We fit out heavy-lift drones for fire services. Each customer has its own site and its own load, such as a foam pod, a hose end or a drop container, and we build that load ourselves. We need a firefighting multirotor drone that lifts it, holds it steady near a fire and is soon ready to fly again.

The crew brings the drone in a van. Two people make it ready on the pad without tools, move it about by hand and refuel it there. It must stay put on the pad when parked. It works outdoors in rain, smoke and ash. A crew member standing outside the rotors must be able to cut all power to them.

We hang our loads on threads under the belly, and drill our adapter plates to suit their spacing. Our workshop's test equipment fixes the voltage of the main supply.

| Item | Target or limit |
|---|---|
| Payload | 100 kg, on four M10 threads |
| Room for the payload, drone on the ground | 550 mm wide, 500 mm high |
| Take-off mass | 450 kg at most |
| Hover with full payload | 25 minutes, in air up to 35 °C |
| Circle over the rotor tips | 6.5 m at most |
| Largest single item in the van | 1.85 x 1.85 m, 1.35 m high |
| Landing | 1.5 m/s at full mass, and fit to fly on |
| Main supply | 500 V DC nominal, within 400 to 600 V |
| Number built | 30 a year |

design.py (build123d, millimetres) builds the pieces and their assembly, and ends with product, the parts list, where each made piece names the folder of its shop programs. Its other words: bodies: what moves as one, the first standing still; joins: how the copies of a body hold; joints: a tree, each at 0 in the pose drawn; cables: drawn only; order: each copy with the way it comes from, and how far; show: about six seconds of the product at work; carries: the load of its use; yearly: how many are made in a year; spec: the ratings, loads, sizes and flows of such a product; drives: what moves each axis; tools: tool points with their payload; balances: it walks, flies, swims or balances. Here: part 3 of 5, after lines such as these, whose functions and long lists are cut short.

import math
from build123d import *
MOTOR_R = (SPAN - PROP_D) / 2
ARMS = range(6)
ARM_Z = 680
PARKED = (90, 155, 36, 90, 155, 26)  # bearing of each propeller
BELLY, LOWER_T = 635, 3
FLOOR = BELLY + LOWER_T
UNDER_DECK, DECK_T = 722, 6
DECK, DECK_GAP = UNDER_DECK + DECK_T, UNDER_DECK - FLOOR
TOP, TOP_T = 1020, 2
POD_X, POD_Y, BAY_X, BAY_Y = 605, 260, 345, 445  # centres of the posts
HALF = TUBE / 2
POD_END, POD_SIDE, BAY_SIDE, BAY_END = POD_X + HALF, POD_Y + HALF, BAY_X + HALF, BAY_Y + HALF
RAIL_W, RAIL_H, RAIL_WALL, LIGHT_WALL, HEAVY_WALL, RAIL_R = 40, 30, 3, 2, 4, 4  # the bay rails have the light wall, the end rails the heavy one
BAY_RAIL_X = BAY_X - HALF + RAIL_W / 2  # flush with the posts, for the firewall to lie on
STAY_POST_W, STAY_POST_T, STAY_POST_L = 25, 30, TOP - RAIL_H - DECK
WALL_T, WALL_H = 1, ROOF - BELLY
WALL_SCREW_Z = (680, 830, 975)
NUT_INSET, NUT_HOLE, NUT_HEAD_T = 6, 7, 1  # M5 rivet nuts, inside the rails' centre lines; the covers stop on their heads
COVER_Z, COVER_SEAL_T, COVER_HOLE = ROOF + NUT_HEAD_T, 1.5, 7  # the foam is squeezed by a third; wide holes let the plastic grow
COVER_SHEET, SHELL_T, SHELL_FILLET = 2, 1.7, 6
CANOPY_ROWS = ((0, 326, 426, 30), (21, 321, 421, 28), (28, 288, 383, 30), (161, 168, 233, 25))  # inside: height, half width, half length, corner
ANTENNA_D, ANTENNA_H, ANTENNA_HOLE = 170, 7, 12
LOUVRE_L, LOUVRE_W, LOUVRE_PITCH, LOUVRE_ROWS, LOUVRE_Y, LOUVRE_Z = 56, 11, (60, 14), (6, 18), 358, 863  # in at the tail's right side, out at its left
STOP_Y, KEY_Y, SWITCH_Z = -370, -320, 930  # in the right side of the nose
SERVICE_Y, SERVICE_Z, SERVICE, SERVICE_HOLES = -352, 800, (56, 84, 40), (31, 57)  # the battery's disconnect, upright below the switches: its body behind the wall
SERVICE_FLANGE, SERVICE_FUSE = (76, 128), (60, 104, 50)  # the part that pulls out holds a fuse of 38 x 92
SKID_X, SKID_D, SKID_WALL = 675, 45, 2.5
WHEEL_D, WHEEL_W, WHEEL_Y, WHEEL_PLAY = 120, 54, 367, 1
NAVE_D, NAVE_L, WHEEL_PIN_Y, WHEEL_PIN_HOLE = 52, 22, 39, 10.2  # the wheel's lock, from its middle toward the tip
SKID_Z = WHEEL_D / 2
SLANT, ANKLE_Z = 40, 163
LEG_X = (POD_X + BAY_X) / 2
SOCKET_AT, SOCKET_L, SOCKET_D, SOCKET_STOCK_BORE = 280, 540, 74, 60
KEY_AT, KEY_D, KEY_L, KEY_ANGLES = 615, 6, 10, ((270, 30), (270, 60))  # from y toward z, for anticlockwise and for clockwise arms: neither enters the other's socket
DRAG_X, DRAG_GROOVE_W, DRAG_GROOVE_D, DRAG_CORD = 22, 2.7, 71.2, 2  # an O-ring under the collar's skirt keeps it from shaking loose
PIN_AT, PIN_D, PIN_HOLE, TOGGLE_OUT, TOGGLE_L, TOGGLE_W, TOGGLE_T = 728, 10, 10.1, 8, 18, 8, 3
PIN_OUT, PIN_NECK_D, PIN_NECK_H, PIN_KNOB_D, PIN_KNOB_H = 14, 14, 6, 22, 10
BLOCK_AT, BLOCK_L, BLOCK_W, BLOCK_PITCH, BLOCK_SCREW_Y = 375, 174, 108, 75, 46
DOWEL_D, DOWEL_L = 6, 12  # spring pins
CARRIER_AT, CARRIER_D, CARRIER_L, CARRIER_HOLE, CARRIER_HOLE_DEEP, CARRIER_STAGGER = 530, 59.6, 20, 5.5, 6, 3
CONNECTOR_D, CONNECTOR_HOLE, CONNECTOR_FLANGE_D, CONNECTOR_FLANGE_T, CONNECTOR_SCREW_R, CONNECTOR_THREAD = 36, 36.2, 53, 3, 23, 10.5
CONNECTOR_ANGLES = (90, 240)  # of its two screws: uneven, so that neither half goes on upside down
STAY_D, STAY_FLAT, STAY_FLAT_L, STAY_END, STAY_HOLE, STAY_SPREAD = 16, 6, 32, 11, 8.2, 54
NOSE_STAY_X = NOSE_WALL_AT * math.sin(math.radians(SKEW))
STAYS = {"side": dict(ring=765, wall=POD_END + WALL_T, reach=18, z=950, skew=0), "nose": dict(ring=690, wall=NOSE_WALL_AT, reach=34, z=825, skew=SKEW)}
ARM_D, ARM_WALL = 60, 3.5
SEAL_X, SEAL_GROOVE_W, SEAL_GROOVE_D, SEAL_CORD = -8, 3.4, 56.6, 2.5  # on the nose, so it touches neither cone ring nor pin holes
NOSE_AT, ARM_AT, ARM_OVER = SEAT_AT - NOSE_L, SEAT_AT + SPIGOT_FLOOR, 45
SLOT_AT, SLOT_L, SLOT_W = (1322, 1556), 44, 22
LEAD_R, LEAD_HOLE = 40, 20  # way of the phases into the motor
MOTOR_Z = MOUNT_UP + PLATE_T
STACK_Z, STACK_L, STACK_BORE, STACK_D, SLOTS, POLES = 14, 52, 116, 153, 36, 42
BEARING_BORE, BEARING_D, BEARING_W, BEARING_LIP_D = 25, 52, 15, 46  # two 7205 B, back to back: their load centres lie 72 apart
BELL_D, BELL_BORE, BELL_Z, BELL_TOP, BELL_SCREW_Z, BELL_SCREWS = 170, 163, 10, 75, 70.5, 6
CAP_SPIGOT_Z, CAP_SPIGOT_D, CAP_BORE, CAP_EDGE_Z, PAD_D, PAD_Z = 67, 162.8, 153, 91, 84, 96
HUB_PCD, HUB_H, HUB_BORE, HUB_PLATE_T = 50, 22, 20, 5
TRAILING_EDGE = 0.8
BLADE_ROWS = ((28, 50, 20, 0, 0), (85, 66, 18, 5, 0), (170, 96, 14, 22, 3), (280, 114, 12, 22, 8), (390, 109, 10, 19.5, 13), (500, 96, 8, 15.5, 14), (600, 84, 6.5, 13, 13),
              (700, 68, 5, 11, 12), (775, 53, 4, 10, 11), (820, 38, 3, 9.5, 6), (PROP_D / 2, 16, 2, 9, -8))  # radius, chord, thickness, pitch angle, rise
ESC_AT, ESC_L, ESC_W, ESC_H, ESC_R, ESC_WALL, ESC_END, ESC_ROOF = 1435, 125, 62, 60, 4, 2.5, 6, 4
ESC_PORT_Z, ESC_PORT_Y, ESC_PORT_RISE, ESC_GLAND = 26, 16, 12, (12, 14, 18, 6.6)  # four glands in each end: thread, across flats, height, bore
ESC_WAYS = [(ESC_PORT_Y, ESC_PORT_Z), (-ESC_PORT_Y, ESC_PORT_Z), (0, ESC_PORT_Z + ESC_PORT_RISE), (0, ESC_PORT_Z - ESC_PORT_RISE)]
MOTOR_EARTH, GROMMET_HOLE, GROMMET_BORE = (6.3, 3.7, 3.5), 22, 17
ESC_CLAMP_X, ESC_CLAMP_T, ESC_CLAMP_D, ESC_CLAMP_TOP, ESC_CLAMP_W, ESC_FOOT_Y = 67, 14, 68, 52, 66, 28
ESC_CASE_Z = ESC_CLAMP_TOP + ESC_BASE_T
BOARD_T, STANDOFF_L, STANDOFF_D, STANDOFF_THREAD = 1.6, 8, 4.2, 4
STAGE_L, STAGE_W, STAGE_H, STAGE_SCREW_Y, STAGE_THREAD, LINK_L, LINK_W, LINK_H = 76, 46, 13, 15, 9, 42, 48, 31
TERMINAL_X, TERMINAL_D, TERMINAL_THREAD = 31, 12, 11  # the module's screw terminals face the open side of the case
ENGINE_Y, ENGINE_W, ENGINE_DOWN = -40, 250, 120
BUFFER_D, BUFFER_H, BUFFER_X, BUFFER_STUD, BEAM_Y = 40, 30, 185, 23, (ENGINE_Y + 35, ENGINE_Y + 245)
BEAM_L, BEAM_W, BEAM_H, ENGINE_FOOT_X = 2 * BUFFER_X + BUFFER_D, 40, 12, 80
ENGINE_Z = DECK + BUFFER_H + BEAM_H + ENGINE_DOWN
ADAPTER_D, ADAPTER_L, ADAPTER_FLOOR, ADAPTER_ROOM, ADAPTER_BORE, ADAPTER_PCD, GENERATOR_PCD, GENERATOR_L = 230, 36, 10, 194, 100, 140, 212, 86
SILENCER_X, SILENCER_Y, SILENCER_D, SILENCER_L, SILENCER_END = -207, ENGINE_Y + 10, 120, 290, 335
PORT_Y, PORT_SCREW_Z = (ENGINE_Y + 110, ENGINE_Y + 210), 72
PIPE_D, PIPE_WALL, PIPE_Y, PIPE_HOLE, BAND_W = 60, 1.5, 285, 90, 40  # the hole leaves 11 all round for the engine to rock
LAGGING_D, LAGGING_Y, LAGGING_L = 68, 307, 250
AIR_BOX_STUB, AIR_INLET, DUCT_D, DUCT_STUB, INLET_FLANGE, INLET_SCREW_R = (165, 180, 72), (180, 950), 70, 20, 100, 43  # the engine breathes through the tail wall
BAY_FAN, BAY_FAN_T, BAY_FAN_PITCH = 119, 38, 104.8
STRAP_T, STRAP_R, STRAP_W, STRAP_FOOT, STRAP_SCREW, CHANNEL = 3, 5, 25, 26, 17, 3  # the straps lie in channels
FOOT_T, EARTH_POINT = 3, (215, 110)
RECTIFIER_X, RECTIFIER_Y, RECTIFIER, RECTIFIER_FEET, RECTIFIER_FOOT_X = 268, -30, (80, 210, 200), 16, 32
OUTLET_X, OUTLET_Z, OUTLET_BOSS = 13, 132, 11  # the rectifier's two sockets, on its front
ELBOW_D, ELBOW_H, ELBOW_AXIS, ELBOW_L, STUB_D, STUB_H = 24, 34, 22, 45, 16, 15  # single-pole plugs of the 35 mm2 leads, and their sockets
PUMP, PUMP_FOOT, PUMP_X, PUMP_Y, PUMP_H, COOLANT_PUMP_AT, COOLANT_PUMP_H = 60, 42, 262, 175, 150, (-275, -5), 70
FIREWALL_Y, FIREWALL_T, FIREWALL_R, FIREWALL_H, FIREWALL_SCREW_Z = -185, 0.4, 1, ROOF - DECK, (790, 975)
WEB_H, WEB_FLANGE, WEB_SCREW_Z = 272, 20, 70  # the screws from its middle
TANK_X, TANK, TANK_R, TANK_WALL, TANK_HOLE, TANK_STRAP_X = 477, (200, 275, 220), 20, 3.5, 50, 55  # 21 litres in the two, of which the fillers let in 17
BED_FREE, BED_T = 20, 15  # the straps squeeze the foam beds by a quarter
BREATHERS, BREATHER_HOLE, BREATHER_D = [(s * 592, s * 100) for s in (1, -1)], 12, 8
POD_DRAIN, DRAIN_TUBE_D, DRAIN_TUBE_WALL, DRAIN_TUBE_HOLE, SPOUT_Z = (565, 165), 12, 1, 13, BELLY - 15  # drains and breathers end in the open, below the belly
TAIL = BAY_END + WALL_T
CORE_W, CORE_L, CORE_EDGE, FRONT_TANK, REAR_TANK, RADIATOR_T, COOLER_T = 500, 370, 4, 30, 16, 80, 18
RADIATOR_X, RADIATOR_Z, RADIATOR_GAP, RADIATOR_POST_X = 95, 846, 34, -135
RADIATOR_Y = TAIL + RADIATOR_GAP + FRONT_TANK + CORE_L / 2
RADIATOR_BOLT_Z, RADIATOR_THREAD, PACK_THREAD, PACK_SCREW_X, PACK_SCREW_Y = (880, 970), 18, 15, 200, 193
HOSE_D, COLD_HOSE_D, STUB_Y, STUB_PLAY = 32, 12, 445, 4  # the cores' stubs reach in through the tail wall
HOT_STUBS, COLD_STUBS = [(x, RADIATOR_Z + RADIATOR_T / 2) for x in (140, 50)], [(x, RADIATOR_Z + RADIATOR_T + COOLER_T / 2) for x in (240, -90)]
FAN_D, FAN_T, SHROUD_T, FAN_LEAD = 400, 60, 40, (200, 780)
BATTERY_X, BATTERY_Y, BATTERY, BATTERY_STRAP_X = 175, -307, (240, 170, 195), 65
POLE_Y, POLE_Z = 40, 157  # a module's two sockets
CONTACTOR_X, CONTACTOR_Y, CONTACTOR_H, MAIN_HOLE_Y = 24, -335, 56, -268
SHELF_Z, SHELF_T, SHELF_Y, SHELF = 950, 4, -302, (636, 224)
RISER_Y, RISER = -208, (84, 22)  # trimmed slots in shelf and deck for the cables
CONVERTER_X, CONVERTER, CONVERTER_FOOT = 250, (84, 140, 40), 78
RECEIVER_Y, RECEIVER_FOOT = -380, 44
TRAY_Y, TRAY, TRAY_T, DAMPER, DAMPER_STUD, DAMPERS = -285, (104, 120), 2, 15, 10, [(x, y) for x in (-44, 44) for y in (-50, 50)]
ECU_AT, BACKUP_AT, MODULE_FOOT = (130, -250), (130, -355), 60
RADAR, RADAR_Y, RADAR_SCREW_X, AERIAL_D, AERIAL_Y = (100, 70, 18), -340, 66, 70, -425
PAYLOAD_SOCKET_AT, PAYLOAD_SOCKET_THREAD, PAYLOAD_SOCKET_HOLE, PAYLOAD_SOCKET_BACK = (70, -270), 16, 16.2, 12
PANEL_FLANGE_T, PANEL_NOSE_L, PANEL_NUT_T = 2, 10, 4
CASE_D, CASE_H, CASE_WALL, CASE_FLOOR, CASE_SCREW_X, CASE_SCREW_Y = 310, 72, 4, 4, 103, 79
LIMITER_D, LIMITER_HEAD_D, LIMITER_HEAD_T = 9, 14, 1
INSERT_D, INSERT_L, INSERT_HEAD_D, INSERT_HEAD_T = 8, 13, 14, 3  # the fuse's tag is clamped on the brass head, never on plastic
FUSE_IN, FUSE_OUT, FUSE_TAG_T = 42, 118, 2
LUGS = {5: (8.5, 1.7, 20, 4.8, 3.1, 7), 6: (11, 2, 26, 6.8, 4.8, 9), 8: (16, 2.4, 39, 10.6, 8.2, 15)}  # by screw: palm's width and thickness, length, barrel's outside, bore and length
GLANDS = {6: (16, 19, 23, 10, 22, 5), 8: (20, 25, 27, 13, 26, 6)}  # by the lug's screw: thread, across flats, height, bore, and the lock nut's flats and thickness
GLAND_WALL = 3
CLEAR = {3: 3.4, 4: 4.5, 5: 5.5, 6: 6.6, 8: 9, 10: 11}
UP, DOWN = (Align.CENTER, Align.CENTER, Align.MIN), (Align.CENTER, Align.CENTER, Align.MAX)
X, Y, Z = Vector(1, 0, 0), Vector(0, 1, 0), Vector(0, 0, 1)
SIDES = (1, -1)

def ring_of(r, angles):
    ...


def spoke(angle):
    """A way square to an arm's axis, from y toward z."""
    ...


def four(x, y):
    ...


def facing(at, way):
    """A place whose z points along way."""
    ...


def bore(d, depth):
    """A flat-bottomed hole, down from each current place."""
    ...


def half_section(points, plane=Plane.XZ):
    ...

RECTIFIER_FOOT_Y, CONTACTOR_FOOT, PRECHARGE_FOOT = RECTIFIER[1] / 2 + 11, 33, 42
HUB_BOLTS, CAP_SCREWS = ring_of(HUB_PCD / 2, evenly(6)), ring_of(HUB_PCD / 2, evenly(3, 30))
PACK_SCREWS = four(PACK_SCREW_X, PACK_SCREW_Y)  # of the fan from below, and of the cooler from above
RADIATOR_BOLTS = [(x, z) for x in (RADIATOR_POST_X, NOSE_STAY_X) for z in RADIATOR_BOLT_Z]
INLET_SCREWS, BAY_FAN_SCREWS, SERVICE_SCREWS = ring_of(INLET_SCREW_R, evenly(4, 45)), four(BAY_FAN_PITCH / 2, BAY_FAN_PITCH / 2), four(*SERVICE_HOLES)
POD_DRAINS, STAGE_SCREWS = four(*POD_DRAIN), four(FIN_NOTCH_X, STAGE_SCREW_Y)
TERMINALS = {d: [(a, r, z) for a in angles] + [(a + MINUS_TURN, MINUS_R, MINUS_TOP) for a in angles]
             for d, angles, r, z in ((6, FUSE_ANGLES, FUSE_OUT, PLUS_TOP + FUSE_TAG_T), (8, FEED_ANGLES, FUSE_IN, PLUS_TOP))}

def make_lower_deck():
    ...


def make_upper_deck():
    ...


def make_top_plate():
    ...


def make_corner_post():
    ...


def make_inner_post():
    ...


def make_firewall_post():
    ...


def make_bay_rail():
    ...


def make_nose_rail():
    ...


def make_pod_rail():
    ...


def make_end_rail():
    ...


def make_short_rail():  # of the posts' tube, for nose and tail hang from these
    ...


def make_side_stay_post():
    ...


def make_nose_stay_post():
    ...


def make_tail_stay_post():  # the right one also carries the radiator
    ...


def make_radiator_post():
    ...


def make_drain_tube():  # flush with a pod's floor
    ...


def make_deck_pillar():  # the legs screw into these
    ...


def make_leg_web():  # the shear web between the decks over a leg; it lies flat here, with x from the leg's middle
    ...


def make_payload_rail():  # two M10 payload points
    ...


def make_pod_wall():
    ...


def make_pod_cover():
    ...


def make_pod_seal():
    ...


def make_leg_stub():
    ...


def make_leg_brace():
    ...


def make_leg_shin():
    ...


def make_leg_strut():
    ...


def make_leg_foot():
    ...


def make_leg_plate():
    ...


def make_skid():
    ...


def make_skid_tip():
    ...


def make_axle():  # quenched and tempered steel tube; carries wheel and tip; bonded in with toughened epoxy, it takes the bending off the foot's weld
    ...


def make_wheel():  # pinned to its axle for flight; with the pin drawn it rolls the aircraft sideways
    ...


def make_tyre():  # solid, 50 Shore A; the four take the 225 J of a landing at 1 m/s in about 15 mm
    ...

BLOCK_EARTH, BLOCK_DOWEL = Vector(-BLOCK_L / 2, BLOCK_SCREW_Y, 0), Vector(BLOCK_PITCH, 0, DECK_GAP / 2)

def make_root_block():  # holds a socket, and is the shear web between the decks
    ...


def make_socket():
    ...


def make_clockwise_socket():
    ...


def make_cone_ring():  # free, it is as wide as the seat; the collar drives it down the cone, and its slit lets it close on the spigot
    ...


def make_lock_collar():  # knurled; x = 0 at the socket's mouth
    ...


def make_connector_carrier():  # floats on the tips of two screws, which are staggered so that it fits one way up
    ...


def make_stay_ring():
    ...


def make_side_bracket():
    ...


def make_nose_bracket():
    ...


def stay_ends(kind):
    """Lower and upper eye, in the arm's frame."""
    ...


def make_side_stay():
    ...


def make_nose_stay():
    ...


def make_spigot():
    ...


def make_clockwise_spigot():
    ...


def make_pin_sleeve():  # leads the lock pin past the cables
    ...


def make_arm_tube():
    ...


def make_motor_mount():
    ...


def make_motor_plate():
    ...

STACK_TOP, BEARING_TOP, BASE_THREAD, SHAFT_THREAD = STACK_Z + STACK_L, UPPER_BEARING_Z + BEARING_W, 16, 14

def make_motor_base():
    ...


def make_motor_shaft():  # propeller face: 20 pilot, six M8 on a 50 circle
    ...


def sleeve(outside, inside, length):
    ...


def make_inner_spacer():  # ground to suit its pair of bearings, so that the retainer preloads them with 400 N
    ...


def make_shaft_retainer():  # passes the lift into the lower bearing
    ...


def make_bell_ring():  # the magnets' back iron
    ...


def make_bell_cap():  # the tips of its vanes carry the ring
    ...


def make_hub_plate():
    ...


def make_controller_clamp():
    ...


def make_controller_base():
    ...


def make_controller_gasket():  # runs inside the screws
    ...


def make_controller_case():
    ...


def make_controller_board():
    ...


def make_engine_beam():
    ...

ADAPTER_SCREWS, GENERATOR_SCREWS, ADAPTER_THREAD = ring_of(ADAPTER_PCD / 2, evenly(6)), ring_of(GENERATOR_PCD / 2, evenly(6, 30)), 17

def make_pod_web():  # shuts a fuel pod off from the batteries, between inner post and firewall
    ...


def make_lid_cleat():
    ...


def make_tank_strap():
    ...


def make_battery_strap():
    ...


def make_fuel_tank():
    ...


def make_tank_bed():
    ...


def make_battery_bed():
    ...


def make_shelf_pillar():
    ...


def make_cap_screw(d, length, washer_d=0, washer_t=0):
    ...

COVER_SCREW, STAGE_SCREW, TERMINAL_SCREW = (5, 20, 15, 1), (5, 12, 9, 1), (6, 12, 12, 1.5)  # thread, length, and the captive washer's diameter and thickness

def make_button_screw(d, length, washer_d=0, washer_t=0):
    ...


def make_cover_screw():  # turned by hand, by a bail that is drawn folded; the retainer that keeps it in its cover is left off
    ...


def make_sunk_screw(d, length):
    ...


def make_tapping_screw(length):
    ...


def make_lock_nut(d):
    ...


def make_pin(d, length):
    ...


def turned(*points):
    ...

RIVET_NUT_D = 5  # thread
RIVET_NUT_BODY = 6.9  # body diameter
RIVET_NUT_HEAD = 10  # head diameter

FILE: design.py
RIVET_NUT_HT = 1  # head thickness
RIVET_NUT_L = 15.5  # whole length before setting
RIVET_NUT_TL = 5.5  # threaded length, at the far end
RIVET_NUT_NECK = 5.6  # bore of the thin-walled neck


def make_rivet_nut_nut():  # its knurl is left off
    with BuildPart() as nut:
        Cylinder(RIVET_NUT_HEAD / 2, RIVET_NUT_HT, align=(Align.CENTER, Align.CENTER, Align.MIN))
        Cylinder(RIVET_NUT_BODY / 2, RIVET_NUT_L - RIVET_NUT_HT, align=(Align.CENTER, Align.CENTER, Align.MAX))
        chamfer(nut.faces().sort_by(Axis.Z)[0].edges(), 0.4)
        Cylinder(RIVET_NUT_D / 2, 3 * RIVET_NUT_L, mode=Mode.SUBTRACT)
        with Locations((0, 0, RIVET_NUT_HT - RIVET_NUT_L + RIVET_NUT_TL)):  # the neck that folds
            Cylinder(RIVET_NUT_NECK / 2, RIVET_NUT_L, align=(Align.CENTER, Align.CENTER, Align.MIN), mode=Mode.SUBTRACT)
    return nut.part


def make_lock_pin(across):  # passes through socket and arm, or wheel and axle; the toggle in its slotted tip turns across, and a sprung ball keeps it there
    with BuildPart() as pin:
        Cylinder(PIN_D / 2, across + PIN_OUT, align=DOWN)
        with Locations((0, 0, PIN_NECK_H)):
            Cylinder(PIN_KNOB_D / 2, PIN_KNOB_H, align=UP)
        chamfer(pin.edges().filter_by(GeomType.CIRCLE).filter_by(lambda e: abs(e.center().Z) > 1), 1)
        Cylinder(PIN_NECK_D / 2, PIN_NECK_H, align=UP)
        with Locations((0, 0, -across - TOGGLE_OUT)):
            Box(PIN_D, TOGGLE_T + 0.1, TOGGLE_L + 0.4, mode=Mode.SUBTRACT)
    return pin.part


def make_pin_toggle():
    with BuildPart() as toggle:
        with BuildSketch(Plane.XZ):
            SlotOverall(TOGGLE_L, TOGGLE_W)
        extrude(amount=TOGGLE_T / 2, both=True)
    return toggle.part


def make_standoff():  # its head and groove, which clinch in the sheet, are left off
    return turned((0, 0), (STANDOFF_D / 2, 0), (STANDOFF_D / 2, STANDOFF_L), (1.5, STANDOFF_L), (1.5, STANDOFF_L - STANDOFF_THREAD), (0, STANDOFF_L - STANDOFF_THREAD))


def make_insert():
    return turned((3, 0), (INSERT_HEAD_D / 2, 0), (INSERT_HEAD_D / 2, -INSERT_HEAD_T), (INSERT_D / 2, -INSERT_HEAD_T), (INSERT_D / 2, -INSERT_L), (3, -INSERT_L))


def make_case_sleeve():  # takes the screw's preload off the plastic
    neck = CASE_FLOOR - LIMITER_HEAD_T
    return turned((CLEAR[6] / 2, 0), (LIMITER_D / 2, 0), (LIMITER_D / 2, neck), (LIMITER_HEAD_D / 2, neck), (LIMITER_HEAD_D / 2, CASE_FLOOR), (CLEAR[6] / 2, CASE_FLOOR))


def make_lug(d):  # the wire leaves along x
    wide, thick, length, barrel, inside, crimp = LUGS[d]
    with BuildPart() as lug:
        with BuildSketch():
            Circle(wide / 2)
            Rectangle(length - wide / 2 - crimp + 1, barrel, align=(Align.MIN, Align.CENTER))
            Circle(d / 2 + 0.2, mode=Mode.SUBTRACT)
        extrude(amount=thick)
        with Locations(facing(lug_mouth(d), X)):
            Cylinder(barrel / 2 - 0.02, crimp, align=DOWN)
            bore(inside, crimp - 1)
    return lug.part


def lug_mouth(d):
    wide, thick, length, barrel, inside, crimp = LUGS[d]
    return Vector(length - wide / 2, 0, barrel / 2)


def make_gland(d, across, high, cable_d, thread_l):  # with its seals and dome nut
    end = -thread_l
    with BuildPart() as gland:
        revolve(half_section([(cable_d / 2, end), (d / 2, end), (d / 2, 0), (across / 2 - 0.5, 0), (across / 2 - 0.5, high - 5), (0.36 * across, high), (cable_d / 2, high)]), Axis.Z)
        with BuildSketch(Plane.XY.offset(1), Plane.XY.offset(7.5)):
            RegularPolygon(across / 2, 6, major_radius=False)
            Circle(cable_d / 2, mode=Mode.SUBTRACT)
        extrude(amount=5.5)
    return gland.part


def make_panel_nut(d, across, thick, panel):  # behind the panel
    with BuildPart() as lock_nut:
        with BuildSketch(Plane.XY.offset(-panel)):
            RegularPolygon(across / 2, 6, major_radius=False)
            Circle(d / 2, mode=Mode.SUBTRACT)
        extrude(amount=-thick)
    return lock_nut.part


def make_grommet(hole, inside, panel):
    r = hole / 2
    return turned((inside / 2, 2), (r + 3, 2), (r + 3, 0), (r, 0), (r, -panel), (r + 1, -panel), (r - 0.5, -panel - 2.5), (inside / 2, -panel - 2.5))


def make_panel_socket(d, back, nose_d):  # with a sealing ring under its flange; its inside is left off
    flange, front = d / 2 + 3, PANEL_FLANGE_T + PANEL_NOSE_L
    return turned((0, -back), (d / 2, -back), (d / 2, 0), (flange, 0), (flange, PANEL_FLANGE_T), (nose_d / 2, PANEL_FLANGE_T), (nose_d / 2, front), (0, front))


def make_elbow_plug():  # pushes on along z, and swivels; the lead leaves along x; its latch is left off
    with BuildPart() as plug:
        Cylinder(ELBOW_D / 2, ELBOW_H, align=UP)
        with Locations(facing(Z * ELBOW_AXIS, X)):
            Cylinder(ELBOW_D / 2 - 2, ELBOW_L, align=UP)
        Cylinder(STUB_D / 2 - 0.02, STUB_H + 1, align=UP, mode=Mode.SUBTRACT)
    return plug.part


def make_band_clamp():  # stepped, it seals on both the silencer's spout and the pipe; its two bolts are drawn as a bar
    half, spout, pipe = BAND_W / 2, SPOUT_D / 2, PIPE_D / 2
    with BuildPart() as band:
        revolve(half_section([(spout, -half), (pipe + 1.5, -half), (pipe + 1.5, half), (pipe, half), (pipe, 0), (spout, 0)]), Axis.Z)
        with Locations((0, pipe + 0.5)):
            Box(20, 16, BAND_W, align=(Align.CENTER, Align.MIN, Align.CENTER))
    return band.part


def make_edge_trim(panel):
    with BuildPart() as trim:
        for top, thick, more in ((2, 2, 5), (0, panel, 0), (-panel, 2, 2)):
            with BuildSketch(Plane.XY.offset(top)):
                SlotOverall(RISER[0] + more, RISER[1] + more)
                SlotOverall(RISER[0] - 3, RISER[1] - 3, mode=Mode.SUBTRACT)
            extrude(amount=-thick)
    return trim.part


def make_tube_grommet():
    with BuildPart() as grommet:
        with BuildSketch():
            SlotOverall(SLOT_L + 7, SLOT_W + 7)
        extrude(amount=ARM_D)
        Cylinder(ARM_D / 2 + 1.5, 2 * SLOT_L, rotation=(0, 90, 0), mode=Mode.INTERSECT)
        with BuildPart(mode=Mode.SUBTRACT):  # the groove that takes the tube's wall
            with BuildSketch(Plane.YZ):
                Circle(ARM_D / 2)
                Circle(ARM_D / 2 - ARM_WALL, mode=Mode.SUBTRACT)
            extrude(amount=SLOT_L, both=True)
            with BuildSketch():
                SlotOverall(SLOT_L, SLOT_W)
            extrude(amount=ARM_D, mode=Mode.SUBTRACT)
        Cylinder(ARM_D / 2 - ARM_WALL - 1.5, 2 * SLOT_L, rotation=(0, 90, 0), mode=Mode.SUBTRACT)
        with BuildSketch():
            SlotOverall(SLOT_L - 4, SLOT_W - 4)
        extrude(amount=ARM_D, mode=Mode.SUBTRACT)
    return grommet.part


def make_tube_plug(d, wall):
    r = d / 2 - wall + 0.5  # ribbed, and tight in the bore
    return turned((0, 4), (d / 2 - 3, 4), (d / 2, 2), (d / 2, 0), (r, 0), (r, -16), (r - 1, -18), (r - 4, -18), (r - 4, 0), (0, 0))


LEAD_SLEEVE_Z = ARM_D / 2 - ARM_WALL - 3


def make_lead_sleeve():
    return sleeve(LEAD_HOLE + 0.6, GROMMET_BORE, MOTOR_Z - LEAD_SLEEVE_Z)


def make_o_ring(groove, cord):
    with BuildPart() as ring:
        Torus((groove + cord) / 2, cord / 2)
    return ring.part


def make_inner_ring():
    return sleeve(33.6, BEARING_BORE, BEARING_W)


def make_outer_ring():  # with its balls and seals
    out = BEARING_D / 2
    return turned((16.85, 0.3), (22.5, 0.3), (22.5, 0), (out, 0), (out, BEARING_W), (22.5, BEARING_W), (22.5, BEARING_W - 0.3), (16.85, BEARING_W - 0.3))


def make_buffer(d, high, thread, stud):  # rubber between two steel plates
    half = [(0, -stud), (thread / 2 - 0.5, -stud), (thread / 2, 0.5 - stud), (thread / 2, 0), (d / 2, 0)]
    return turned(*half, *[(r, high - z) for r, z in half[::-1]])



RECEPTACLE_BACK, PLUG_BACK = CARRIER_AT - 8, NOSE_AT + 22


def connector(*half):
    with BuildPart() as body:
        revolve(half_section(half), Axis.Z)
        with Locations(*ring_of(CONNECTOR_SCREW_R, CONNECTOR_ANGLES)):
            Hole(CLEAR[4] / 2)
    return body.part


def make_receptacle():  # z = 0 on the carrier's outer face
    r, flange, t, back = CONNECTOR_D / 2, CONNECTOR_FLANGE_D / 2, CONNECTOR_FLANGE_T, RECEPTACLE_BACK - CARRIER_AT - CARRIER_L
    return connector((0, back), (r, back), (r, 0), (flange, 0), (flange, t), (17, t), (17, 27), (15.5, 27), (14.2, 25), (14.2, 6), (0, 6))


def make_arm_plug():  # z = 0 on the spigot's nose
    r, flange, t, back = CONNECTOR_D / 2, CONNECTOR_FLANGE_D / 2, CONNECTOR_FLANGE_T, PLUG_BACK - NOSE_AT
    return connector((0, -28), (13, -28), (14, -27), (14, -t), (flange, -t), (flange, 0), (r, 0), (r, back), (0, back))


LEAD_Z = STACK_TOP + 3


def make_stator():
    yoke, tips = STACK_BORE / 2 + 4, STACK_D / 2 - 2
    with BuildPart() as stator:
        with Locations((0, 0, STACK_Z)):
            Cylinder(yoke, STACK_L, align=UP)
            with PolarLocations(tips + 0.9, SLOTS):
                Box(2, 11, STACK_L, align=UP)
        with Locations((0, 0, STACK_Z - 6)):
            with PolarLocations((yoke - 0.5 + tips) / 2, SLOTS):  # the coils
                Box(tips - yoke + 0.5, 9.6, STACK_L + 13, align=UP)
        with Locations((-LEAD_R - 7, 0, LEAD_Z)):  # terminal lug
            Box(32, 22, 3, align=UP)
        Cylinder(STACK_BORE / 2, STACK_TOP, align=UP, mode=Mode.SUBTRACT)
    return stator.part


def make_magnet_ring():
    out = BELL_BORE / 2 - 0.03
    with BuildPart() as ring:
        with BuildSketch(Plane.XY.offset(STACK_Z)):
            Circle(out)
            Circle(out - 0.5, mode=Mode.SUBTRACT)
            with PolarLocations(out - 2.25, POLES):
                Rectangle(4, 10)
        extrude(amount=STACK_L)
    return ring.part


def blade_section(r, chord, thick, angle, rise, hand):
    """A cambered aerofoil across the blade; hand 1 leads toward +y."""
    def point(u, side):
        half = 4.5 * thick * (0.2969 * math.sqrt(u) - 0.126 * u - 0.3516 * u ** 2 + 0.2843 * u ** 3 - 0.1036 * u ** 4) + u * TRAILING_EDGE / 2
        camber = 0.12 * chord * u * (1 - u) * min(angle / 12, 1)
        ahead = Vector(chord * (0.42 - u), camber + side * half).rotate(Axis.Z, angle)
        return Vector(r, hand * ahead.X, HUB_H / 2 + rise + ahead.Y)

    steps = [k / 6 for k in range(7)]
    sides = [Edge.make_spline([point(t * t, s) for t in steps], parameters=steps) for s in SIDES]
    return Wire([*sides, Edge.make_line(point(1, 1), point(1, -1))])


def propeller(hand):
    blade = Solid.make_loft([blade_section(*row, hand) for row in BLADE_ROWS])
    with BuildPart() as prop:
        Cylinder(PAD_D / 2, HUB_H, align=UP)
        with PolarLocations(0, 2):
            add(blade)
        Hole(HUB_BORE / 2 + 0.02)
        with Locations(*HUB_BOLTS):
            Hole(8.4 / 2)
    return prop.part


def make_left_propeller():  # turns anticlockwise, seen from above
    return propeller(1)


def make_right_propeller():
    return propeller(-1)


def unit(size, feet=(), screw=4, lift=0):
    """A closed box on z = 0, with a lug at each of its feet."""
    with BuildPart() as box:
        with BuildSketch(Plane.XY.offset(lift)):
            RectangleRounded(size[0], size[1], min(size[:2]) / 12)
        extrude(amount=size[2])
        chamfer(box.edges().group_by(Axis.Z)[-1], 1)
        for x, y in feet:
            inner = (max(min(x, size[0] / 2 - 8), 8 - size[0] / 2), max(min(y, size[1] / 2 - 8), 8 - size[1] / 2))
            with BuildSketch():
                SlotCenterPoint(((x + inner[0]) / 2, (y + inner[1]) / 2), (x, y), 15)
            extrude(amount=FOOT_T)
            with Locations(inner):
                Cylinder(6, lift + FOOT_T, align=UP)
            with Locations((x, y, FOOT_T)):
                bore(CLEAR[screw], FOOT_T)
    return box.part


# By the lug's screw: plus and minus, the three phases; and the base plate's earth. Each lug lies in line with its gland
STAGE_TERMINALS = {d: [Plane((s * TERMINAL_X, y, z + LUGS[d][3] / 2 - ESC_H + ESC_ROOF), x_dir=s * X, z_dir=-Z).location for s, ways in ends for y, z in ways]
                   for d, ends in ((6, ((-1, ESC_WAYS[:2]), (1, ESC_WAYS[:3]))), (5, ((-1, ESC_WAYS[2:3]),)))}


def make_power_stage():  # hangs under the case's roof, at z = 0
    with BuildPart() as stage:
        Box(STAGE_L, STAGE_W, STAGE_H, align=DOWN)
        for d, places in STAGE_TERMINALS.items():
            for place in places:
                with Locations(place):
                    Cylinder(TERMINAL_D / 2, -place.position.Z, align=DOWN)
                    bore(d, TERMINAL_THREAD)
        with Locations(*STAGE_SCREWS):
            bore(5, STAGE_THREAD)
    return stage.part


def make_link_capacitor():
    return unit((LINK_L, LINK_W, LINK_H))


ENGINE_FEET = [(s * ENGINE_FOOT_X, y - ENGINE_Y, -ENGINE_DOWN) for y in BEAM_Y for s in SIDES]
MANIFOLD_X, MANIFOLD_T = -ENGINE_W / 2 - 3, 8
MANIFOLD_SCREWS = [(y, s * PORT_SCREW_Z) for y in PORT_Y for s in SIDES]
ENGINE_L, ENGINE_STUBS, HOSE_STUB = 300, ((105, 25), (25, -40)), 12


def keyed_shaft(plane, play=0):
    with BuildSketch(plane) as section:
        Circle(15 + play)
        Rectangle(8 + 2 * play, 18 + play, align=(Align.CENTER, Align.MIN))
    return section.sketch


def make_engine():  # the origin is on the shaft's axis, in the front face
    with BuildPart() as engine:
        y = 0
        for long, less in ((40, 0), (85, 8), (50, 0), (85, 8), (40, 0)):  # end plates, rotor housings and the plate between
            with BuildSketch(Plane.XZ.offset(-y)):
                RectangleRounded(ENGINE_W, 230 - less, 50 + less)
            extrude(amount=-long)
            y += long
        with Locations(*[(0, y - ENGINE_Y, -ENGINE_DOWN) for y in BEAM_Y]):
            Box(2 * ENGINE_FOOT_X + 30, BEAM_W, 30, align=UP)
        with Locations((MANIFOLD_X + 15, sum(PORT_Y) / 2 - ENGINE_Y, 0)):
            Box(30, 150, 2 * PORT_SCREW_Z + 26)
        with BuildSketch(Plane.XY.offset(35)):  # air box
            with Locations((ENGINE_W / 2 + 20, 140)):
                RectangleRounded(120, 160, 25)
        extrude(amount=75)
        with Locations(facing(Vector(AIR_BOX_STUB) + Y * (DUCT_STUB - ENGINE_Y), Y)):
            Cylinder(DUCT_D / 2, 2 * DUCT_STUB, align=DOWN)
        with Locations(*[facing((x, ENGINE_L + HOSE_STUB, z), Y) for x, z in ENGINE_STUBS]):  # thermostat and water pump
            Cylinder(HOSE_D / 2 + 2, 3 * HOSE_STUB, align=DOWN)
        with Locations(*[facing((ENGINE_W / 2, y, z), X) for y in (82, 217) for z in (-22, 10)]):  # spark plugs
            Cylinder(8, 22, align=UP)
        with Locations(facing((0, 0, 0), -Y)):
            Cylinder(ADAPTER_BORE / 2 - 0.03, 6, align=UP)
        extrude(keyed_shaft(Plane.XZ), ADAPTER_L + 55)
        for d, places in ((8, [facing((x, 0, z), -Y) for x, z in ADAPTER_SCREWS]), (10, [facing(at, -Z) for at in ENGINE_FEET]),
                          (8, [facing((MANIFOLD_X, y - ENGINE_Y, z), -X) for y, z in MANIFOLD_SCREWS])):
            with Locations(*places):
                bore(d, 18)
    return engine.part


GENERATOR_BOX_X, NIPPLE_X, NIPPLE_DOWN = ADAPTER_D / 2 + 15, 100, 75


def make_generator():
    with BuildPart() as generator:
        Cylinder(ADAPTER_D / 2 - 1, GENERATOR_L, align=UP)
        Cylinder(ADAPTER_ROOM / 2 - 0.03, 4, align=DOWN)
        Cylinder(60, GENERATOR_L + 6, align=UP)
        with Locations((GENERATOR_BOX_X - 15, 0, GENERATOR_L / 2)):
            Box(30, 70, 50)
        with Locations(facing((0, -NIPPLE_DOWN, GENERATOR_L / 2), X)):  # coolant, in and out
            Cylinder(8, 2 * NIPPLE_X)
        extrude(keyed_shaft(Plane.XY.offset(-4), 0.03), 64, mode=Mode.SUBTRACT)
        with Locations(*GENERATOR_SCREWS):
            Hole(CLEAR[8] / 2)
    return generator.part


SPOUT_D = PIPE_D - 2 * PIPE_WALL - 0.4


def make_silencer():  # in the aircraft's x and y, z = 0 on the engine's axis
    with BuildPart() as silencer:
        with Locations(facing((SILENCER_X, SILENCER_Y, 0), Y)):
            Cylinder(SILENCER_D / 2, SILENCER_L, align=UP)
            fillet(silencer.edges().filter_by(GeomType.CIRCLE), 18)
            Cylinder(SPOUT_D / 2, SILENCER_END - SILENCER_Y, align=UP)
        with Locations((MANIFOLD_X - MANIFOLD_T / 2, sum(PORT_Y) / 2, 0)):
            Box(MANIFOLD_T, 150, 2 * PORT_SCREW_Z + 26)
        with Locations(*[facing((MANIFOLD_X, y, 0), X) for y in PORT_Y]):
            Cylinder(23, MANIFOLD_X - SILENCER_X, align=DOWN)
            bore(40, MANIFOLD_X - SILENCER_X)
        with Locations(facing((SILENCER_X, SILENCER_END, 0), Y)):  # the gas way
            bore(SPOUT_D - 2 * PIPE_WALL, SILENCER_END - SILENCER_Y - 40)
        with Locations(*[facing((MANIFOLD_X, y, z), X) for y, z in MANIFOLD_SCREWS]):
            bore(CLEAR[8], MANIFOLD_T)
    return silencer.part


def make_lagging():
    return sleeve(LAGGING_D, PIPE_D - 0.6, LAGGING_L)


PACK_FRONT, PACK_L, PACK_W = -CORE_L / 2 - FRONT_TANK, FRONT_TANK + CORE_L + REAR_TANK, CORE_W + 2 * CORE_EDGE
RADIATOR_TAPS = [*[(8, Vector(x - RADIATOR_X, TAIL - RADIATOR_Y, z - RADIATOR_Z), -Y, RADIATOR_THREAD) for x, z in RADIATOR_BOLTS],
                 *[(5, Vector(x, y, z), way, PACK_THREAD) for z, way in ((0, -Z), (RADIATOR_T, Z)) for x, y in PACK_SCREWS]]


def cooling_core(thick, stubs, hose_d):
    """The coolant goes aft and back between two tanks; the origin is under the middle of the core."""
    with BuildPart() as core:
        with BuildSketch():
            with Locations((0, PACK_FRONT + PACK_L / 2)):
                Rectangle(PACK_W, PACK_L)
            with GridLocations(10, 0, CORE_W // 10, 1):  # air passes between the tubes; the fins are left off
                Rectangle(8, CORE_L, mode=Mode.SUBTRACT)
        extrude(amount=thick)
        with Locations(*[facing((x - RADIATOR_X, STUB_Y - RADIATOR_Y, thick / 2), Y) for x, z in stubs]):
            Cylinder(hose_d / 2, TAIL + RADIATOR_GAP - STUB_Y, align=UP)
    return core.part


def header_tank(length, high):
    Box(length, FRONT_TANK, high, align=UP)
    Cylinder(FRONT_TANK / 2 - 1, high + 9, align=UP)


def make_radiator():  # of the engine; two feet on its front tank carry the whole pack
    core, edge, header_x, header_z = cooling_core(RADIATOR_T, HOT_STUBS, HOSE_D), 15, -85, RADIATOR_T + COOLER_T + 4
    with BuildPart() as radiator:
        add(core)
        low, high = (z - RADIATOR_Z for z in RADIATOR_BOLT_Z)
        with Locations(*[(x - RADIATOR_X, PACK_FRONT - RADIATOR_GAP / 2, (low + high) / 2) for x in (RADIATOR_POST_X, NOSE_STAY_X)]):
            Box(STAY_POST_W, RADIATOR_GAP, high - low + 2 * edge)
        with Locations((header_x, PACK_FRONT, RADIATOR_T / 2)):
            Box(2 * edge, edge, header_z, align=(Align.CENTER, Align.MAX, Align.MIN))
        with Locations((header_x, PACK_FRONT, header_z)):
            header_tank(110, 45)
        for d, at, way, depth in RADIATOR_TAPS:
            with Locations(facing(at, way)):
                bore(d, depth)
    return radiator.part


def make_cooler():  # of generator and rectifier; it takes the cold air first
    core = cooling_core(COOLER_T, COLD_STUBS, COLD_HOSE_D)
    with BuildPart() as cooler:
        add(core)
        with Locations((90, PACK_FRONT + FRONT_TANK / 2, COOLER_T)):
            header_tank(70, 28)
        with Locations(*[(x, y, COOLER_T) for x, y in PACK_SCREWS]):
            bore(CLEAR[5], COOLER_T)
    return cooler.part


SHROUD_FLANGE, SHROUD_WALL, SHROUD_R, FAN_HUB_R, GUARD_PITCH = 4, 2, 20, 62, 12


def funnel(grow):
    """From the core's outline to the fan's ring."""
    with BuildPart() as body:
        with BuildSketch(Plane.XY.offset(SHROUD_FLANGE)):
            RectangleRounded(CORE_W + 2 * grow, CORE_L - 8 + 2 * grow, SHROUD_R + grow)
        with BuildSketch(Plane.XY.offset(SHROUD_T)):
            RectangleRounded(FAN_D + 2 * grow, FAN_D + 2 * grow, FAN_D / 2 + grow - 2)
        loft(ruled=True)
        extrude(body.faces().sort_by(Axis.Z)[0], SHROUD_FLANGE)
        extrude(body.faces().sort_by(Axis.Z)[-1], FAN_T)
    return body.part


def make_fan():  # hangs under the radiator; its z points down
    r, end, outside, inside = FAN_D / 2, SHROUD_T + FAN_T, funnel(SHROUD_WALL), funnel(0)
    with BuildPart() as fan:
        with BuildSketch():
            RectangleRounded(PACK_W, CORE_L + 2 * REAR_TANK, SHROUD_WALL)
            with Locations(*PACK_SCREWS):
                Circle(CLEAR[5] / 2, mode=Mode.SUBTRACT)
        extrude(amount=SHROUD_FLANGE)
        add(outside)
        add(inside, mode=Mode.SUBTRACT)
        with Locations((0, 0, end)):  # motor, blades and guard
            Cylinder(FAN_HUB_R, FAN_T + 10, align=DOWN)
            with PolarLocations(0, 2, angular_range=180):
                Box(FAN_D + SHROUD_WALL, 8, 12, align=DOWN)
            with Locations((0, 0, -FAN_T / 2 - 8)):
                with PolarLocations((FAN_HUB_R + r) / 2 - 4, 9):
                    Box(r - FAN_HUB_R + 1, 56, 3, rotation=(40, 0, 0))
        with BuildSketch(Plane.XY.offset(end)):
            for ring in range(int(r) - 8, FAN_HUB_R, -GUARD_PITCH):
                Circle(ring)
                Circle(ring - 2, mode=Mode.SUBTRACT)
        extrude(amount=-2)
    return fan.part


def make_bay_fan():  # z = 0 on the wall
    r, hub = BAY_FAN / 2 - 2, 25
    with BuildPart() as fan:
        with BuildSketch():
            RectangleRounded(BAY_FAN, BAY_FAN, 6)
            Circle(r, mode=Mode.SUBTRACT)
            Circle(hub)
            with Locations(*BAY_FAN_SCREWS):
                Circle(CLEAR[4] / 2, mode=Mode.SUBTRACT)
        extrude(amount=BAY_FAN_T)
        with Locations((0, 0, BAY_FAN_T)):  # struts and blades
            with PolarLocations(0, 2, angular_range=180):
                Box(2 * r + 2, 5, 4, align=DOWN)
        with Locations((0, 0, BAY_FAN_T / 2)):
            with PolarLocations((hub + r) / 2 - 3, 5):
                Box(r - hub + 2, 26, 1.5, rotation=(40, 0, 0))
    return fan.part


def make_air_inlet():  # z = 0 on the outside of the wall; its screen is left off
    with BuildPart() as inlet:
        Cylinder(INLET_FLANGE / 2, FOOT_T, align=UP)
        Cylinder(DUCT_D / 2, DUCT_STUB, align=DOWN)
        Hole(DUCT_D / 2 - 2)
        with Locations(*INLET_SCREWS):
            Hole(CLEAR[4] / 2)
    return inlet.part


OUTLETS = [Plane((s * OUTLET_X, -RECTIFIER[1] / 2 - OUTLET_BOSS, OUTLET_Z), x_dir=-Z, z_dir=-Y).location for s in SIDES]


def make_rectifier():
    body = unit(RECTIFIER, four(RECTIFIER_FOOT_X, RECTIFIER_FOOT_Y), 6, RECTIFIER_FEET)
    with BuildPart() as rectifier:
        add(body)
        with Locations(*OUTLETS):
            Cylinder(ELBOW_D / 2 - 1, OUTLET_BOSS, align=DOWN)
            Cylinder(STUB_D / 2, STUB_H, align=UP)
    return rectifier.part


def make_pump(high):
    return unit((PUMP, PUMP, high), [(0, s * PUMP_FOOT) for s in SIDES], 6)


FILLER_R, NECK_DEEP, NECK_WALL = 33, 48, 2  # the air that a neck traps ends the fill at 8.6 litres; its bleed hole is left off


def make_filler():  # neck, cap, breather, and the tube of pick-up and level sender
    r, deep = TANK_HOLE / 2 - 0.1, TANK[2] - 10
    return turned((2.5, -deep), (4, -deep), (4, -6), (r - NECK_WALL, -6), (r - NECK_WALL, -NECK_DEEP), (r, -NECK_DEEP), (r, 0), (36, 0), (36, 3), (FILLER_R, 3), (FILLER_R, 24), (36, 24), (36, 40), (33, 43), (0, 43), (0, 14), (2.5, 14))


BATTERY_FACE_X = BATTERY_X - BATTERY[0] / 2 - 2
POLES_AT = [Vector(BATTERY_FACE_X - BATTERY_X, s * POLE_Y, POLE_Z) for s in SIDES]  # plus, minus


def make_battery():
    with BuildPart() as battery:
        Box(*BATTERY, align=UP)
        fillet(battery.edges(), 8)
        with BuildSketch(*[Plane.YZ.offset(s * BATTERY_STRAP_X) for s in SIDES]):  # channels for the straps
            with Locations((0, BATTERY[2] - CHANNEL)):
                Rectangle(BATTERY[1] + 2, 4 * STRAP_R)
            RectangleRounded(BATTERY[1] + 0.2, 2 * (BATTERY[2] - CHANNEL), STRAP_R + 1, mode=Mode.SUBTRACT)
        extrude(amount=(STRAP_W + 1) / 2, both=True, mode=Mode.SUBTRACT)
        with Locations((-BATTERY[0] / 2, 0, 120)):  # terminal panel
            Box(4, 154, 110)
        with Locations(*[facing(at, -X) for at in POLES_AT]):
            Cylinder(STUB_D / 2, STUB_H, align=UP)
    return battery.part


def make_contactor():
    return unit((40, 50, CONTACTOR_H), [(0, s * CONTACTOR_FOOT) for s in SIDES], 6)


PRECHARGE, RECEIVER, ECU, BACKUP, FLIGHT, RADIO = (66, 26, 28), (70, 44, 25), (90, 70, 32), (100, 60, 40), (70, 52, 22), (70, 44, 20)


def make_precharge_unit():
    return unit(PRECHARGE, [(s * PRECHARGE_FOOT, 0) for s in SIDES], 6)


def make_service_plug():  # z = 0 on the outside of the wall
    with BuildPart() as plug:
        Box(*SERVICE, align=DOWN)
        fillet(plug.edges().filter_by(Axis.Z), 4)
        with BuildSketch():
            RectangleRounded(*SERVICE_FLANGE, 6)
            with Locations(*SERVICE_SCREWS):
                Circle(CLEAR[5] / 2, mode=Mode.SUBTRACT)
        extrude(amount=FOOT_T)
        with BuildSketch():  # the part that pulls out, and its handle
            RectangleRounded(*SERVICE_FUSE[:2], 10)
        extrude(amount=SERVICE_FUSE[2])
        with Locations((0, 0, SERVICE_FUSE[2])):
            Box(12, 84, 20, align=UP)
            Box(12, 72, 15, align=UP, mode=Mode.SUBTRACT)
    return plug.part


def make_stop_receiver():
    return unit(RECEIVER, [(s * RECEIVER_FOOT, 0) for s in SIDES])


def make_converter():
    return unit(CONVERTER, [(0, s * CONVERTER_FOOT) for s in SIDES])


def make_engine_controller():
    return unit(ECU, [(s * MODULE_FOOT, 0) for s in SIDES])


def make_backup_battery():
    return unit(BACKUP, [(s * MODULE_FOOT, 0) for s in SIDES])


def make_flight_controller():
    return unit(FLIGHT)


def make_radio():
    return unit(RADIO)


def make_radar():  # let into the belly; z = 0 on the back of its flange
    with BuildPart() as radar:
        with BuildSketch():
            RectangleRounded(*RADAR[:2], 10)
        extrude(amount=RADAR[2])
        with BuildSketch():
            RectangleRounded(2 * RADAR_SCREW_X + 18, RADAR[1] + 14, 10)
            with Locations(*[(s * RADAR_SCREW_X, 0) for s in SIDES]):
                Circle(CLEAR[5] / 2, mode=Mode.SUBTRACT)
        extrude(amount=-FOOT_T)
    return radar.part


ANTENNA_NECK = 8  # its socket, through the sheet

def make_antenna(d):
    neck = ANTENNA_HOLE / 2 - 0.3
    return turned((0, -ANTENNA_NECK), (neck, -ANTENNA_NECK), (neck, 0), (d / 2, 0), (d / 2, 2), (d / 2 - 14, ANTENNA_H), (0, ANTENNA_H))


def make_fuse():  # x = 0 at the case's centre
    with BuildPart() as fuse:
        with BuildSketch():
            with Locations(((FUSE_IN + FUSE_OUT) / 2, 0)):
                SlotCenterToCenter(FUSE_OUT - FUSE_IN, 13)
            with Locations((FUSE_IN, 0), (FUSE_OUT, 0)):
                Circle(CLEAR[6] / 2, mode=Mode.SUBTRACT)
        extrude(amount=FUSE_TAG_T)
        with Locations(((FUSE_IN + FUSE_OUT) / 2 + 1, 0, FUSE_TAG_T / 2)):
            Cylinder(10, 50, rotation=(0, 90, 0))
    return fuse.part


SWITCH_DEEP, SWITCH_THREAD, CONTACTS_H = 47, 13, 40


def switch_head(*outline):
    with BuildPart() as head:
        revolve(half_section([(0, -SWITCH_THREAD), (11, -SWITCH_THREAD), (11, 0), (14.7, 0), *outline]), Axis.Z)
        with Locations((0, 11.5, 0)):  # sits in the wall's notch
            Box(3, 2.4, WALL_T - 0.3, align=DOWN)
    return head.part


def make_stop_button():
    return switch_head((14.7, 11), (10, 11), (10, 20), (20, 22), (20, 32), (14, 38), (0, 39))


def make_master_switch():  # the key is out
    return switch_head((14.7, 7.5), (13.2, 9), (9.5, 9), (9.5, 10.5), (0, 10.5))


def make_switch_contacts():  # its ring screws on behind the wall
    with BuildPart() as block:
        with Locations((0, 0, -WALL_T)):
            Cylinder(14.5, 14, align=DOWN)
            with Locations((0, 0, -14)):
                Box(30, CONTACTS_H, SWITCH_DEEP - WALL_T - 14, align=DOWN)
            bore(22, SWITCH_THREAD)
    return block.part


# ---------------------------------------------------------------- Places


def on(frames, *places):
    return [frame * place for frame in frames for place in places]


def up(points, z):
    return [Pos(x, y, z) for x, y in points]


def down(points, z):
    return [facing((x, y, z), -Z) for x, y in points]


def along(r, y=0, z=0):
    """On an arm, with z pointing outward and y up."""
    return Pos(r, y, z) * Plane.YZ.location


def stay_kind(k):
    return "nose" if k % 3 else "side"


def bracket_place(k):
    stay = STAYS[stay_kind(k)]
    turn = Rot(0, 0, stay["skew"]) * Rot(180, 0, 0) if k % 3 == 1 else Rot(0, 0, -stay["skew"])
    return ARM[k] * Pos(stay["wall"], 0, stay["z"] - ARM_Z) * turn


def stay_places(k):
    lower, upper = stay_ends(stay_kind(k))
    way = upper - lower
    return [ARM[k] * Plane((lower + upper) / 2 + Y * (s * (STAY_SPREAD + STAY_FLAT) / 2), x_dir=way, z_dir=way.cross(Y)).location for s in SIDES]


ENDS, FLANKS = [Rot(0, 0, a) for a in (0, 180)], [Rot(0, 0, a) for a in (-90, 90)]
ARM = [Rot(0, 0, 60 * k) * Pos(0, 0, ARM_Z) for k in ARMS]
SIDE_ARMS, NOSE_ARMS = (0, 3), (1, 2, 4, 5)
MOUNT, ESC = on(ARM, Pos(MOTOR_R, 0)), on(ARM, Pos(ESC_AT, 0))
MOTOR = on(MOUNT, Pos(0, 0, MOTOR_Z))
ROTOR = [MOTOR[k] * Rot(0, 0, PARKED[k] - 60 * k) for k in ARMS]
LEGS = on(ENDS, Pos(0, POD_Y), Pos(0, -POD_Y))
ANKLES = on(LEGS, Pos(SKID_X, 0, ANKLE_Z) * Rot(0, -SLANT, 0))
SKID_ENDS = on(on(ENDS, Pos(SKID_X, 0, SKID_Z)), *ENDS)
WHEELS = on(SKID_ENDS, Pos(0, WHEEL_Y) * Rot(-90, 0, 0))
WHEEL_PINS = [Plane((s * (SKID_X + NAVE_D / 2), (wheel * Pos(0, 0, WHEEL_PIN_Y)).position.Y, SKID_Z), x_dir=Y, z_dir=s * X).location for s, wheel in zip((1, 1, -1, -1), WHEELS)]
BLOCKS, PINS = on(ARM, Pos(BLOCK_AT, 0)), on(ARM, Plane((PIN_AT, SOCKET_D / 2, 0), x_dir=X, z_dir=Y).location)
EARTHS = on(BLOCKS, Plane(BLOCK_EARTH, x_dir=-Z, z_dir=-X).location) + [Pos(*EARTH_POINT, DECK) * ENDS[1]]
RAIL_Z, CASE = TOP - RAIL_H / 2, Pos(0, 0, UNDER_DECK) * Rot(180, 0, 0)
LUG_PLACES = {d: [CASE * Rot(0, 0, a) * Pos(r, 0, z) for a, r, z in places] for d, places in TERMINALS.items()}
SHAFT_LINE = Plane((0, ENGINE_Y, ENGINE_Z), x_dir=X, z_dir=-Y).location
RADIATOR, INLET = Pos(RADIATOR_X, RADIATOR_Y, RADIATOR_Z), Plane((AIR_INLET[0], TAIL, AIR_INLET[1]), x_dir=X, z_dir=Y).location
FAN, BLOWER = RADIATOR * Rot(180, 0, 0), Plane((BAY_SIDE, LOUVRE_Y, LOUVRE_Z), x_dir=Y, z_dir=-X).location
WEBS = [Pos(0, 0, DECK + WEB_H / 2) * Rot(0, angle, 0) for angle in (0, 180)]
DISCONNECT, BELLY_SOCKET = along(BAY_SIDE + WALL_T, SERVICE_Y, SERVICE_Z), facing((*PAYLOAD_SOCKET_AT, BELLY), -Z)
# The battery's plugs: to the contactors, slanting down, then to the service plug; and the rectifier's
ELBOWS = [Plane((s * BATTERY_FACE_X, BATTERY_Y + y, DECK + BED_T + POLE_Z), x_dir=lead, z_dir=-s * X).location for y, lead in ((POLE_Y, spoke(210)), (-POLE_Y, -Y)) for s in SIDES]
ELBOWS += on([Pos(RECTIFIER_X, RECTIFIER_Y, DECK)], *OUTLETS)
STOP, MASTER = (along(BAY_SIDE + WALL_T, y, SWITCH_Z) for y in (STOP_Y, KEY_Y))
STAGE_Z, ESC_BOARD_Z, HUB_Z = ESC_CASE_Z + ESC_H - ESC_ROOF, ESC_CLAMP_TOP + STANDOFF_L, SHELF_Z + STANDOFF_L
STAGE = on(ESC, Pos(0, 0, STAGE_Z))
TANK_TOP, CANOPY_TOP = DECK + BED_T + TANK[2], COVER_Z + CANOPY_ROWS[-1][0] + SHELL_T
FLIGHT_Y, RADIO_Y, RADAR_Z = TRAY_Y - 28, TRAY_Y + 28, BELLY - NUT_HEAD_T
POD_WALL_SCREWS = [facing((POD_END + WALL_T, s * POD_Y, z), X) for s in SIDES for z in WALL_SCREW_Z]

if __name__ == "__main__":
    corner_post, inner_post, firewall_post, deck_pillar = make_corner_post(), make_inner_post(), make_firewall_post(), make_deck_pillar()
    bay_rail, nose_rail, pod_rail, end_rail, short_rail = make_bay_rail(), make_nose_rail(), make_pod_rail(), make_end_rail(), make_short_rail()
    side_post, nose_post, tail_post, payload_rail = make_side_stay_post(), make_nose_stay_post(), make_tail_stay_post(), make_payload_rail()
    leg_web, pod_wall, pod_cover, pod_seal, contacts = make_leg_web(), make_pod_wall(), make_pod_cover(), make_pod_seal(), make_switch_contacts()
    leg_plate, stub, brace, shin, foot, strut = make_leg_plate(), make_leg_stub(), make_leg_brace(), make_leg_shin(), make_leg_foot(), make_leg_strut()
    skid, tip, axle, wheel, skid_plug = make_skid(), make_skid_tip(), make_axle(), make_wheel(), make_tube_plug(SKID_D, SKID_WALL)
    tyre, wheel_pin, clockwise_socket, clockwise_spigot, key = make_tyre(), make_lock_pin(NAVE_D), make_clockwise_socket(), make_clockwise_spigot(), make_pin(KEY_D, KEY_L)
    root_block, socket, cone, collar, carrier, receptacle = make_root_block(), make_socket(), make_cone_ring(), make_lock_collar(), make_connector_carrier(), make_receptacle()
    stay_ring, side_bracket, nose_bracket, side_stay, nose_stay = make_stay_ring(), make_side_bracket(), make_nose_bracket(), make_side_stay(), make_nose_stay()
    spigot, arm_tube, mount, motor_plate, arm_plug, lock_pin = make_spigot(), make_arm_tube(), make_motor_mount(), make_motor_plate(), make_arm_plug(), make_lock_pin(SOCKET_D)
    pin_sleeve, toggle, spigot_seal, drag_ring = make_pin_sleeve(), make_pin_toggle(), make_o_ring(SEAL_GROOVE_D, SEAL_CORD), make_o_ring(DRAG_GROOVE_D, DRAG_CORD)
    tube_grommet, end_plug, lead_sleeve = make_tube_grommet(), make_tube_plug(ARM_D, ARM_WALL), make_lead_sleeve()
    motor_base, stator, shaft, bell_ring, bell_cap, magnets = make_motor_base(), make_stator(), make_motor_shaft(), make_bell_ring(), make_bell_cap(), make_magnet_ring()
    inner_ring, outer_ring, inner_spacer = make_inner_ring(), make_outer_ring(), make_inner_spacer()
    drain_tube, pod_web, lid_cleat, elbow_plug = make_drain_tube(), make_pod_web(), make_lid_cleat(), make_elbow_plug()
    retainer, hub_plate, left_prop, right_prop = make_shaft_retainer(), make_hub_plate(), make_left_propeller(), make_right_propeller()
    esc_clamp, esc_base, esc_gasket, esc_case = make_controller_clamp(), make_controller_base(), make_controller_gasket(), make_controller_case()
    esc_board, stage, capacitor, esc_gland = make_controller_board(), make_power_stage(), make_link_capacitor(), make_gland(*ESC_GLAND, ESC_END)
    wall_grommet, deck_grommet, belly_grommet = make_grommet(GROMMET_HOLE, GROMMET_BORE, FIREWALL_T), *(make_grommet(BREATHER_HOLE, BREATHER_D, t) for t in (DECK_T, LOWER_T))
    beam, buffer, damper = make_engine_beam(), make_buffer(BUFFER_D, BUFFER_H, 8, BUFFER_STUD), make_buffer(DAMPER, DAMPER, 4, DAMPER_STUD)
    tank, filler, tank_bed, tank_strap, deck_trim = make_fuel_tank(), make_filler(), make_tank_bed(), make_tank_strap(), make_edge_trim(DECK_T)
    battery, battery_bed, battery_strap, contactor, converter = make_battery(), make_battery_bed(), make_battery_strap(), make_contactor(), make_converter()
    pillar, fuse, insert, standoff, rivet_nut = make_shelf_pillar(), make_fuse(), make_insert(), make_standoff(), make_rivet_nut_nut()
    dowel, spring_pin, case_sleeve = make_pin(DOWEL_D, DOWEL_L), make_pin(DOWEL_D, SKID_D), make_case_sleeve()
    lug, gland = {d: make_lug(d) for d in LUGS}, {d: make_gland(*sizes[:4], GLAND_WALL + sizes[5]) for d, sizes in GLANDS.items()}
    gland_nut = {d: make_panel_nut(sizes[0], *sizes[4:], GLAND_WALL) for d, sizes in GLANDS.items()}
    tapper, nut = {length: make_tapping_screw(length) for length in (13, 19)}, {d: make_lock_nut(d) for d in (4, 5, 8)}
    cap = {size: make_cap_screw(*size) for size in ((3, 5), (4, 8), (4, 10), (4, 12), (4, 20), (4, 45), (5, 8), (5, 12), (5, 16), (5, 30), (6, 10), (6, 16),
                                                    (8, 12), (8, 20), (8, 25), (8, 30), (8, 45), (8, 100), (10, 25))}
    carrier_screw, radar_screw, stage_screw = make_button_screw(5, 12), make_button_screw(*COVER_SCREW), make_cap_screw(*STAGE_SCREW)
    cover_screw, terminal_screw = make_cover_screw(), make_cap_screw(*TERMINAL_SCREW)
    flush = {size: make_sunk_screw(*size) for size in ((3, 8), (3, 10), (5, 20), (6, 16))}

    assembly = Compound(children=[
        Pos(0, 0, BELLY) * make_lower_deck(),  # Lower deck-1
        Pos(0, 0, UNDER_DECK) * make_upper_deck(),  # Upper deck-1
        Pos(0, 0, TOP) * make_top_plate(),  # Top plate-1
        *[Pos(x, y, FLOOR) * Rot(0, 0, 90 * k) * corner_post for at in ((POD_X, POD_Y), (BAY_X, BAY_Y)) for k, (x, y) in enumerate(four(*at))],  # Corner post
        *[Pos(s * BAY_X, -POD_Y, FLOOR) * end * inner_post for s, end in zip(SIDES, ENDS)],  # Inner post
        *[Pos(s * BAY_X, POD_Y, FLOOR) * end * firewall_post for s, end in zip(SIDES, ENDS)],  # Firewall post
        *[p * bay_rail for p in on(FLANKS, Pos(0, BAY_RAIL_X, RAIL_Z))],  # Bay rail
        *[p * end_rail for p in on(FLANKS, Pos(0, POD_X, RAIL_Z))],  # End rail
        *[p * nose_rail for p in on(ENDS, Pos(0, BAY_Y, RAIL_Z))],  # Nose rail
        *[p * pod_rail for p in on(ENDS, *[Pos(s * LEG_X, POD_Y, RAIL_Z) for s in SIDES])],  # Pod rail
        *[p * short_rail for p in on(FLANKS, *[Pos(s * (POD_Y + BAY_Y) / 2, BAY_X, TOP - HALF) for s in SIDES])],  # Short rail
        *[p * side_post for p in on(ENDS, Pos(POD_END - STAY_POST_T / 2, 0, DECK))],  # Side stay post
        *[p * nose_post for p in on(FLANKS[:1], *[Pos(BAY_END - STAY_POST_T / 2, s * NOSE_STAY_X, DECK) for s in SIDES])],  # Nose stay post
        *[p * tail_post for p in on(FLANKS[1:], *[Pos(BAY_END - STAY_POST_T / 2, s * NOSE_STAY_X, DECK) for s in SIDES])],  # Tail stay post
        Pos(RADIATOR_POST_X, BAY_END - STAY_POST_T / 2, DECK) * FLANKS[1] * make_radiator_post(),  # Radiator post-1
        *[p * drain_tube for p in up(POD_DRAINS, SPOUT_Z)],  # Drain tube
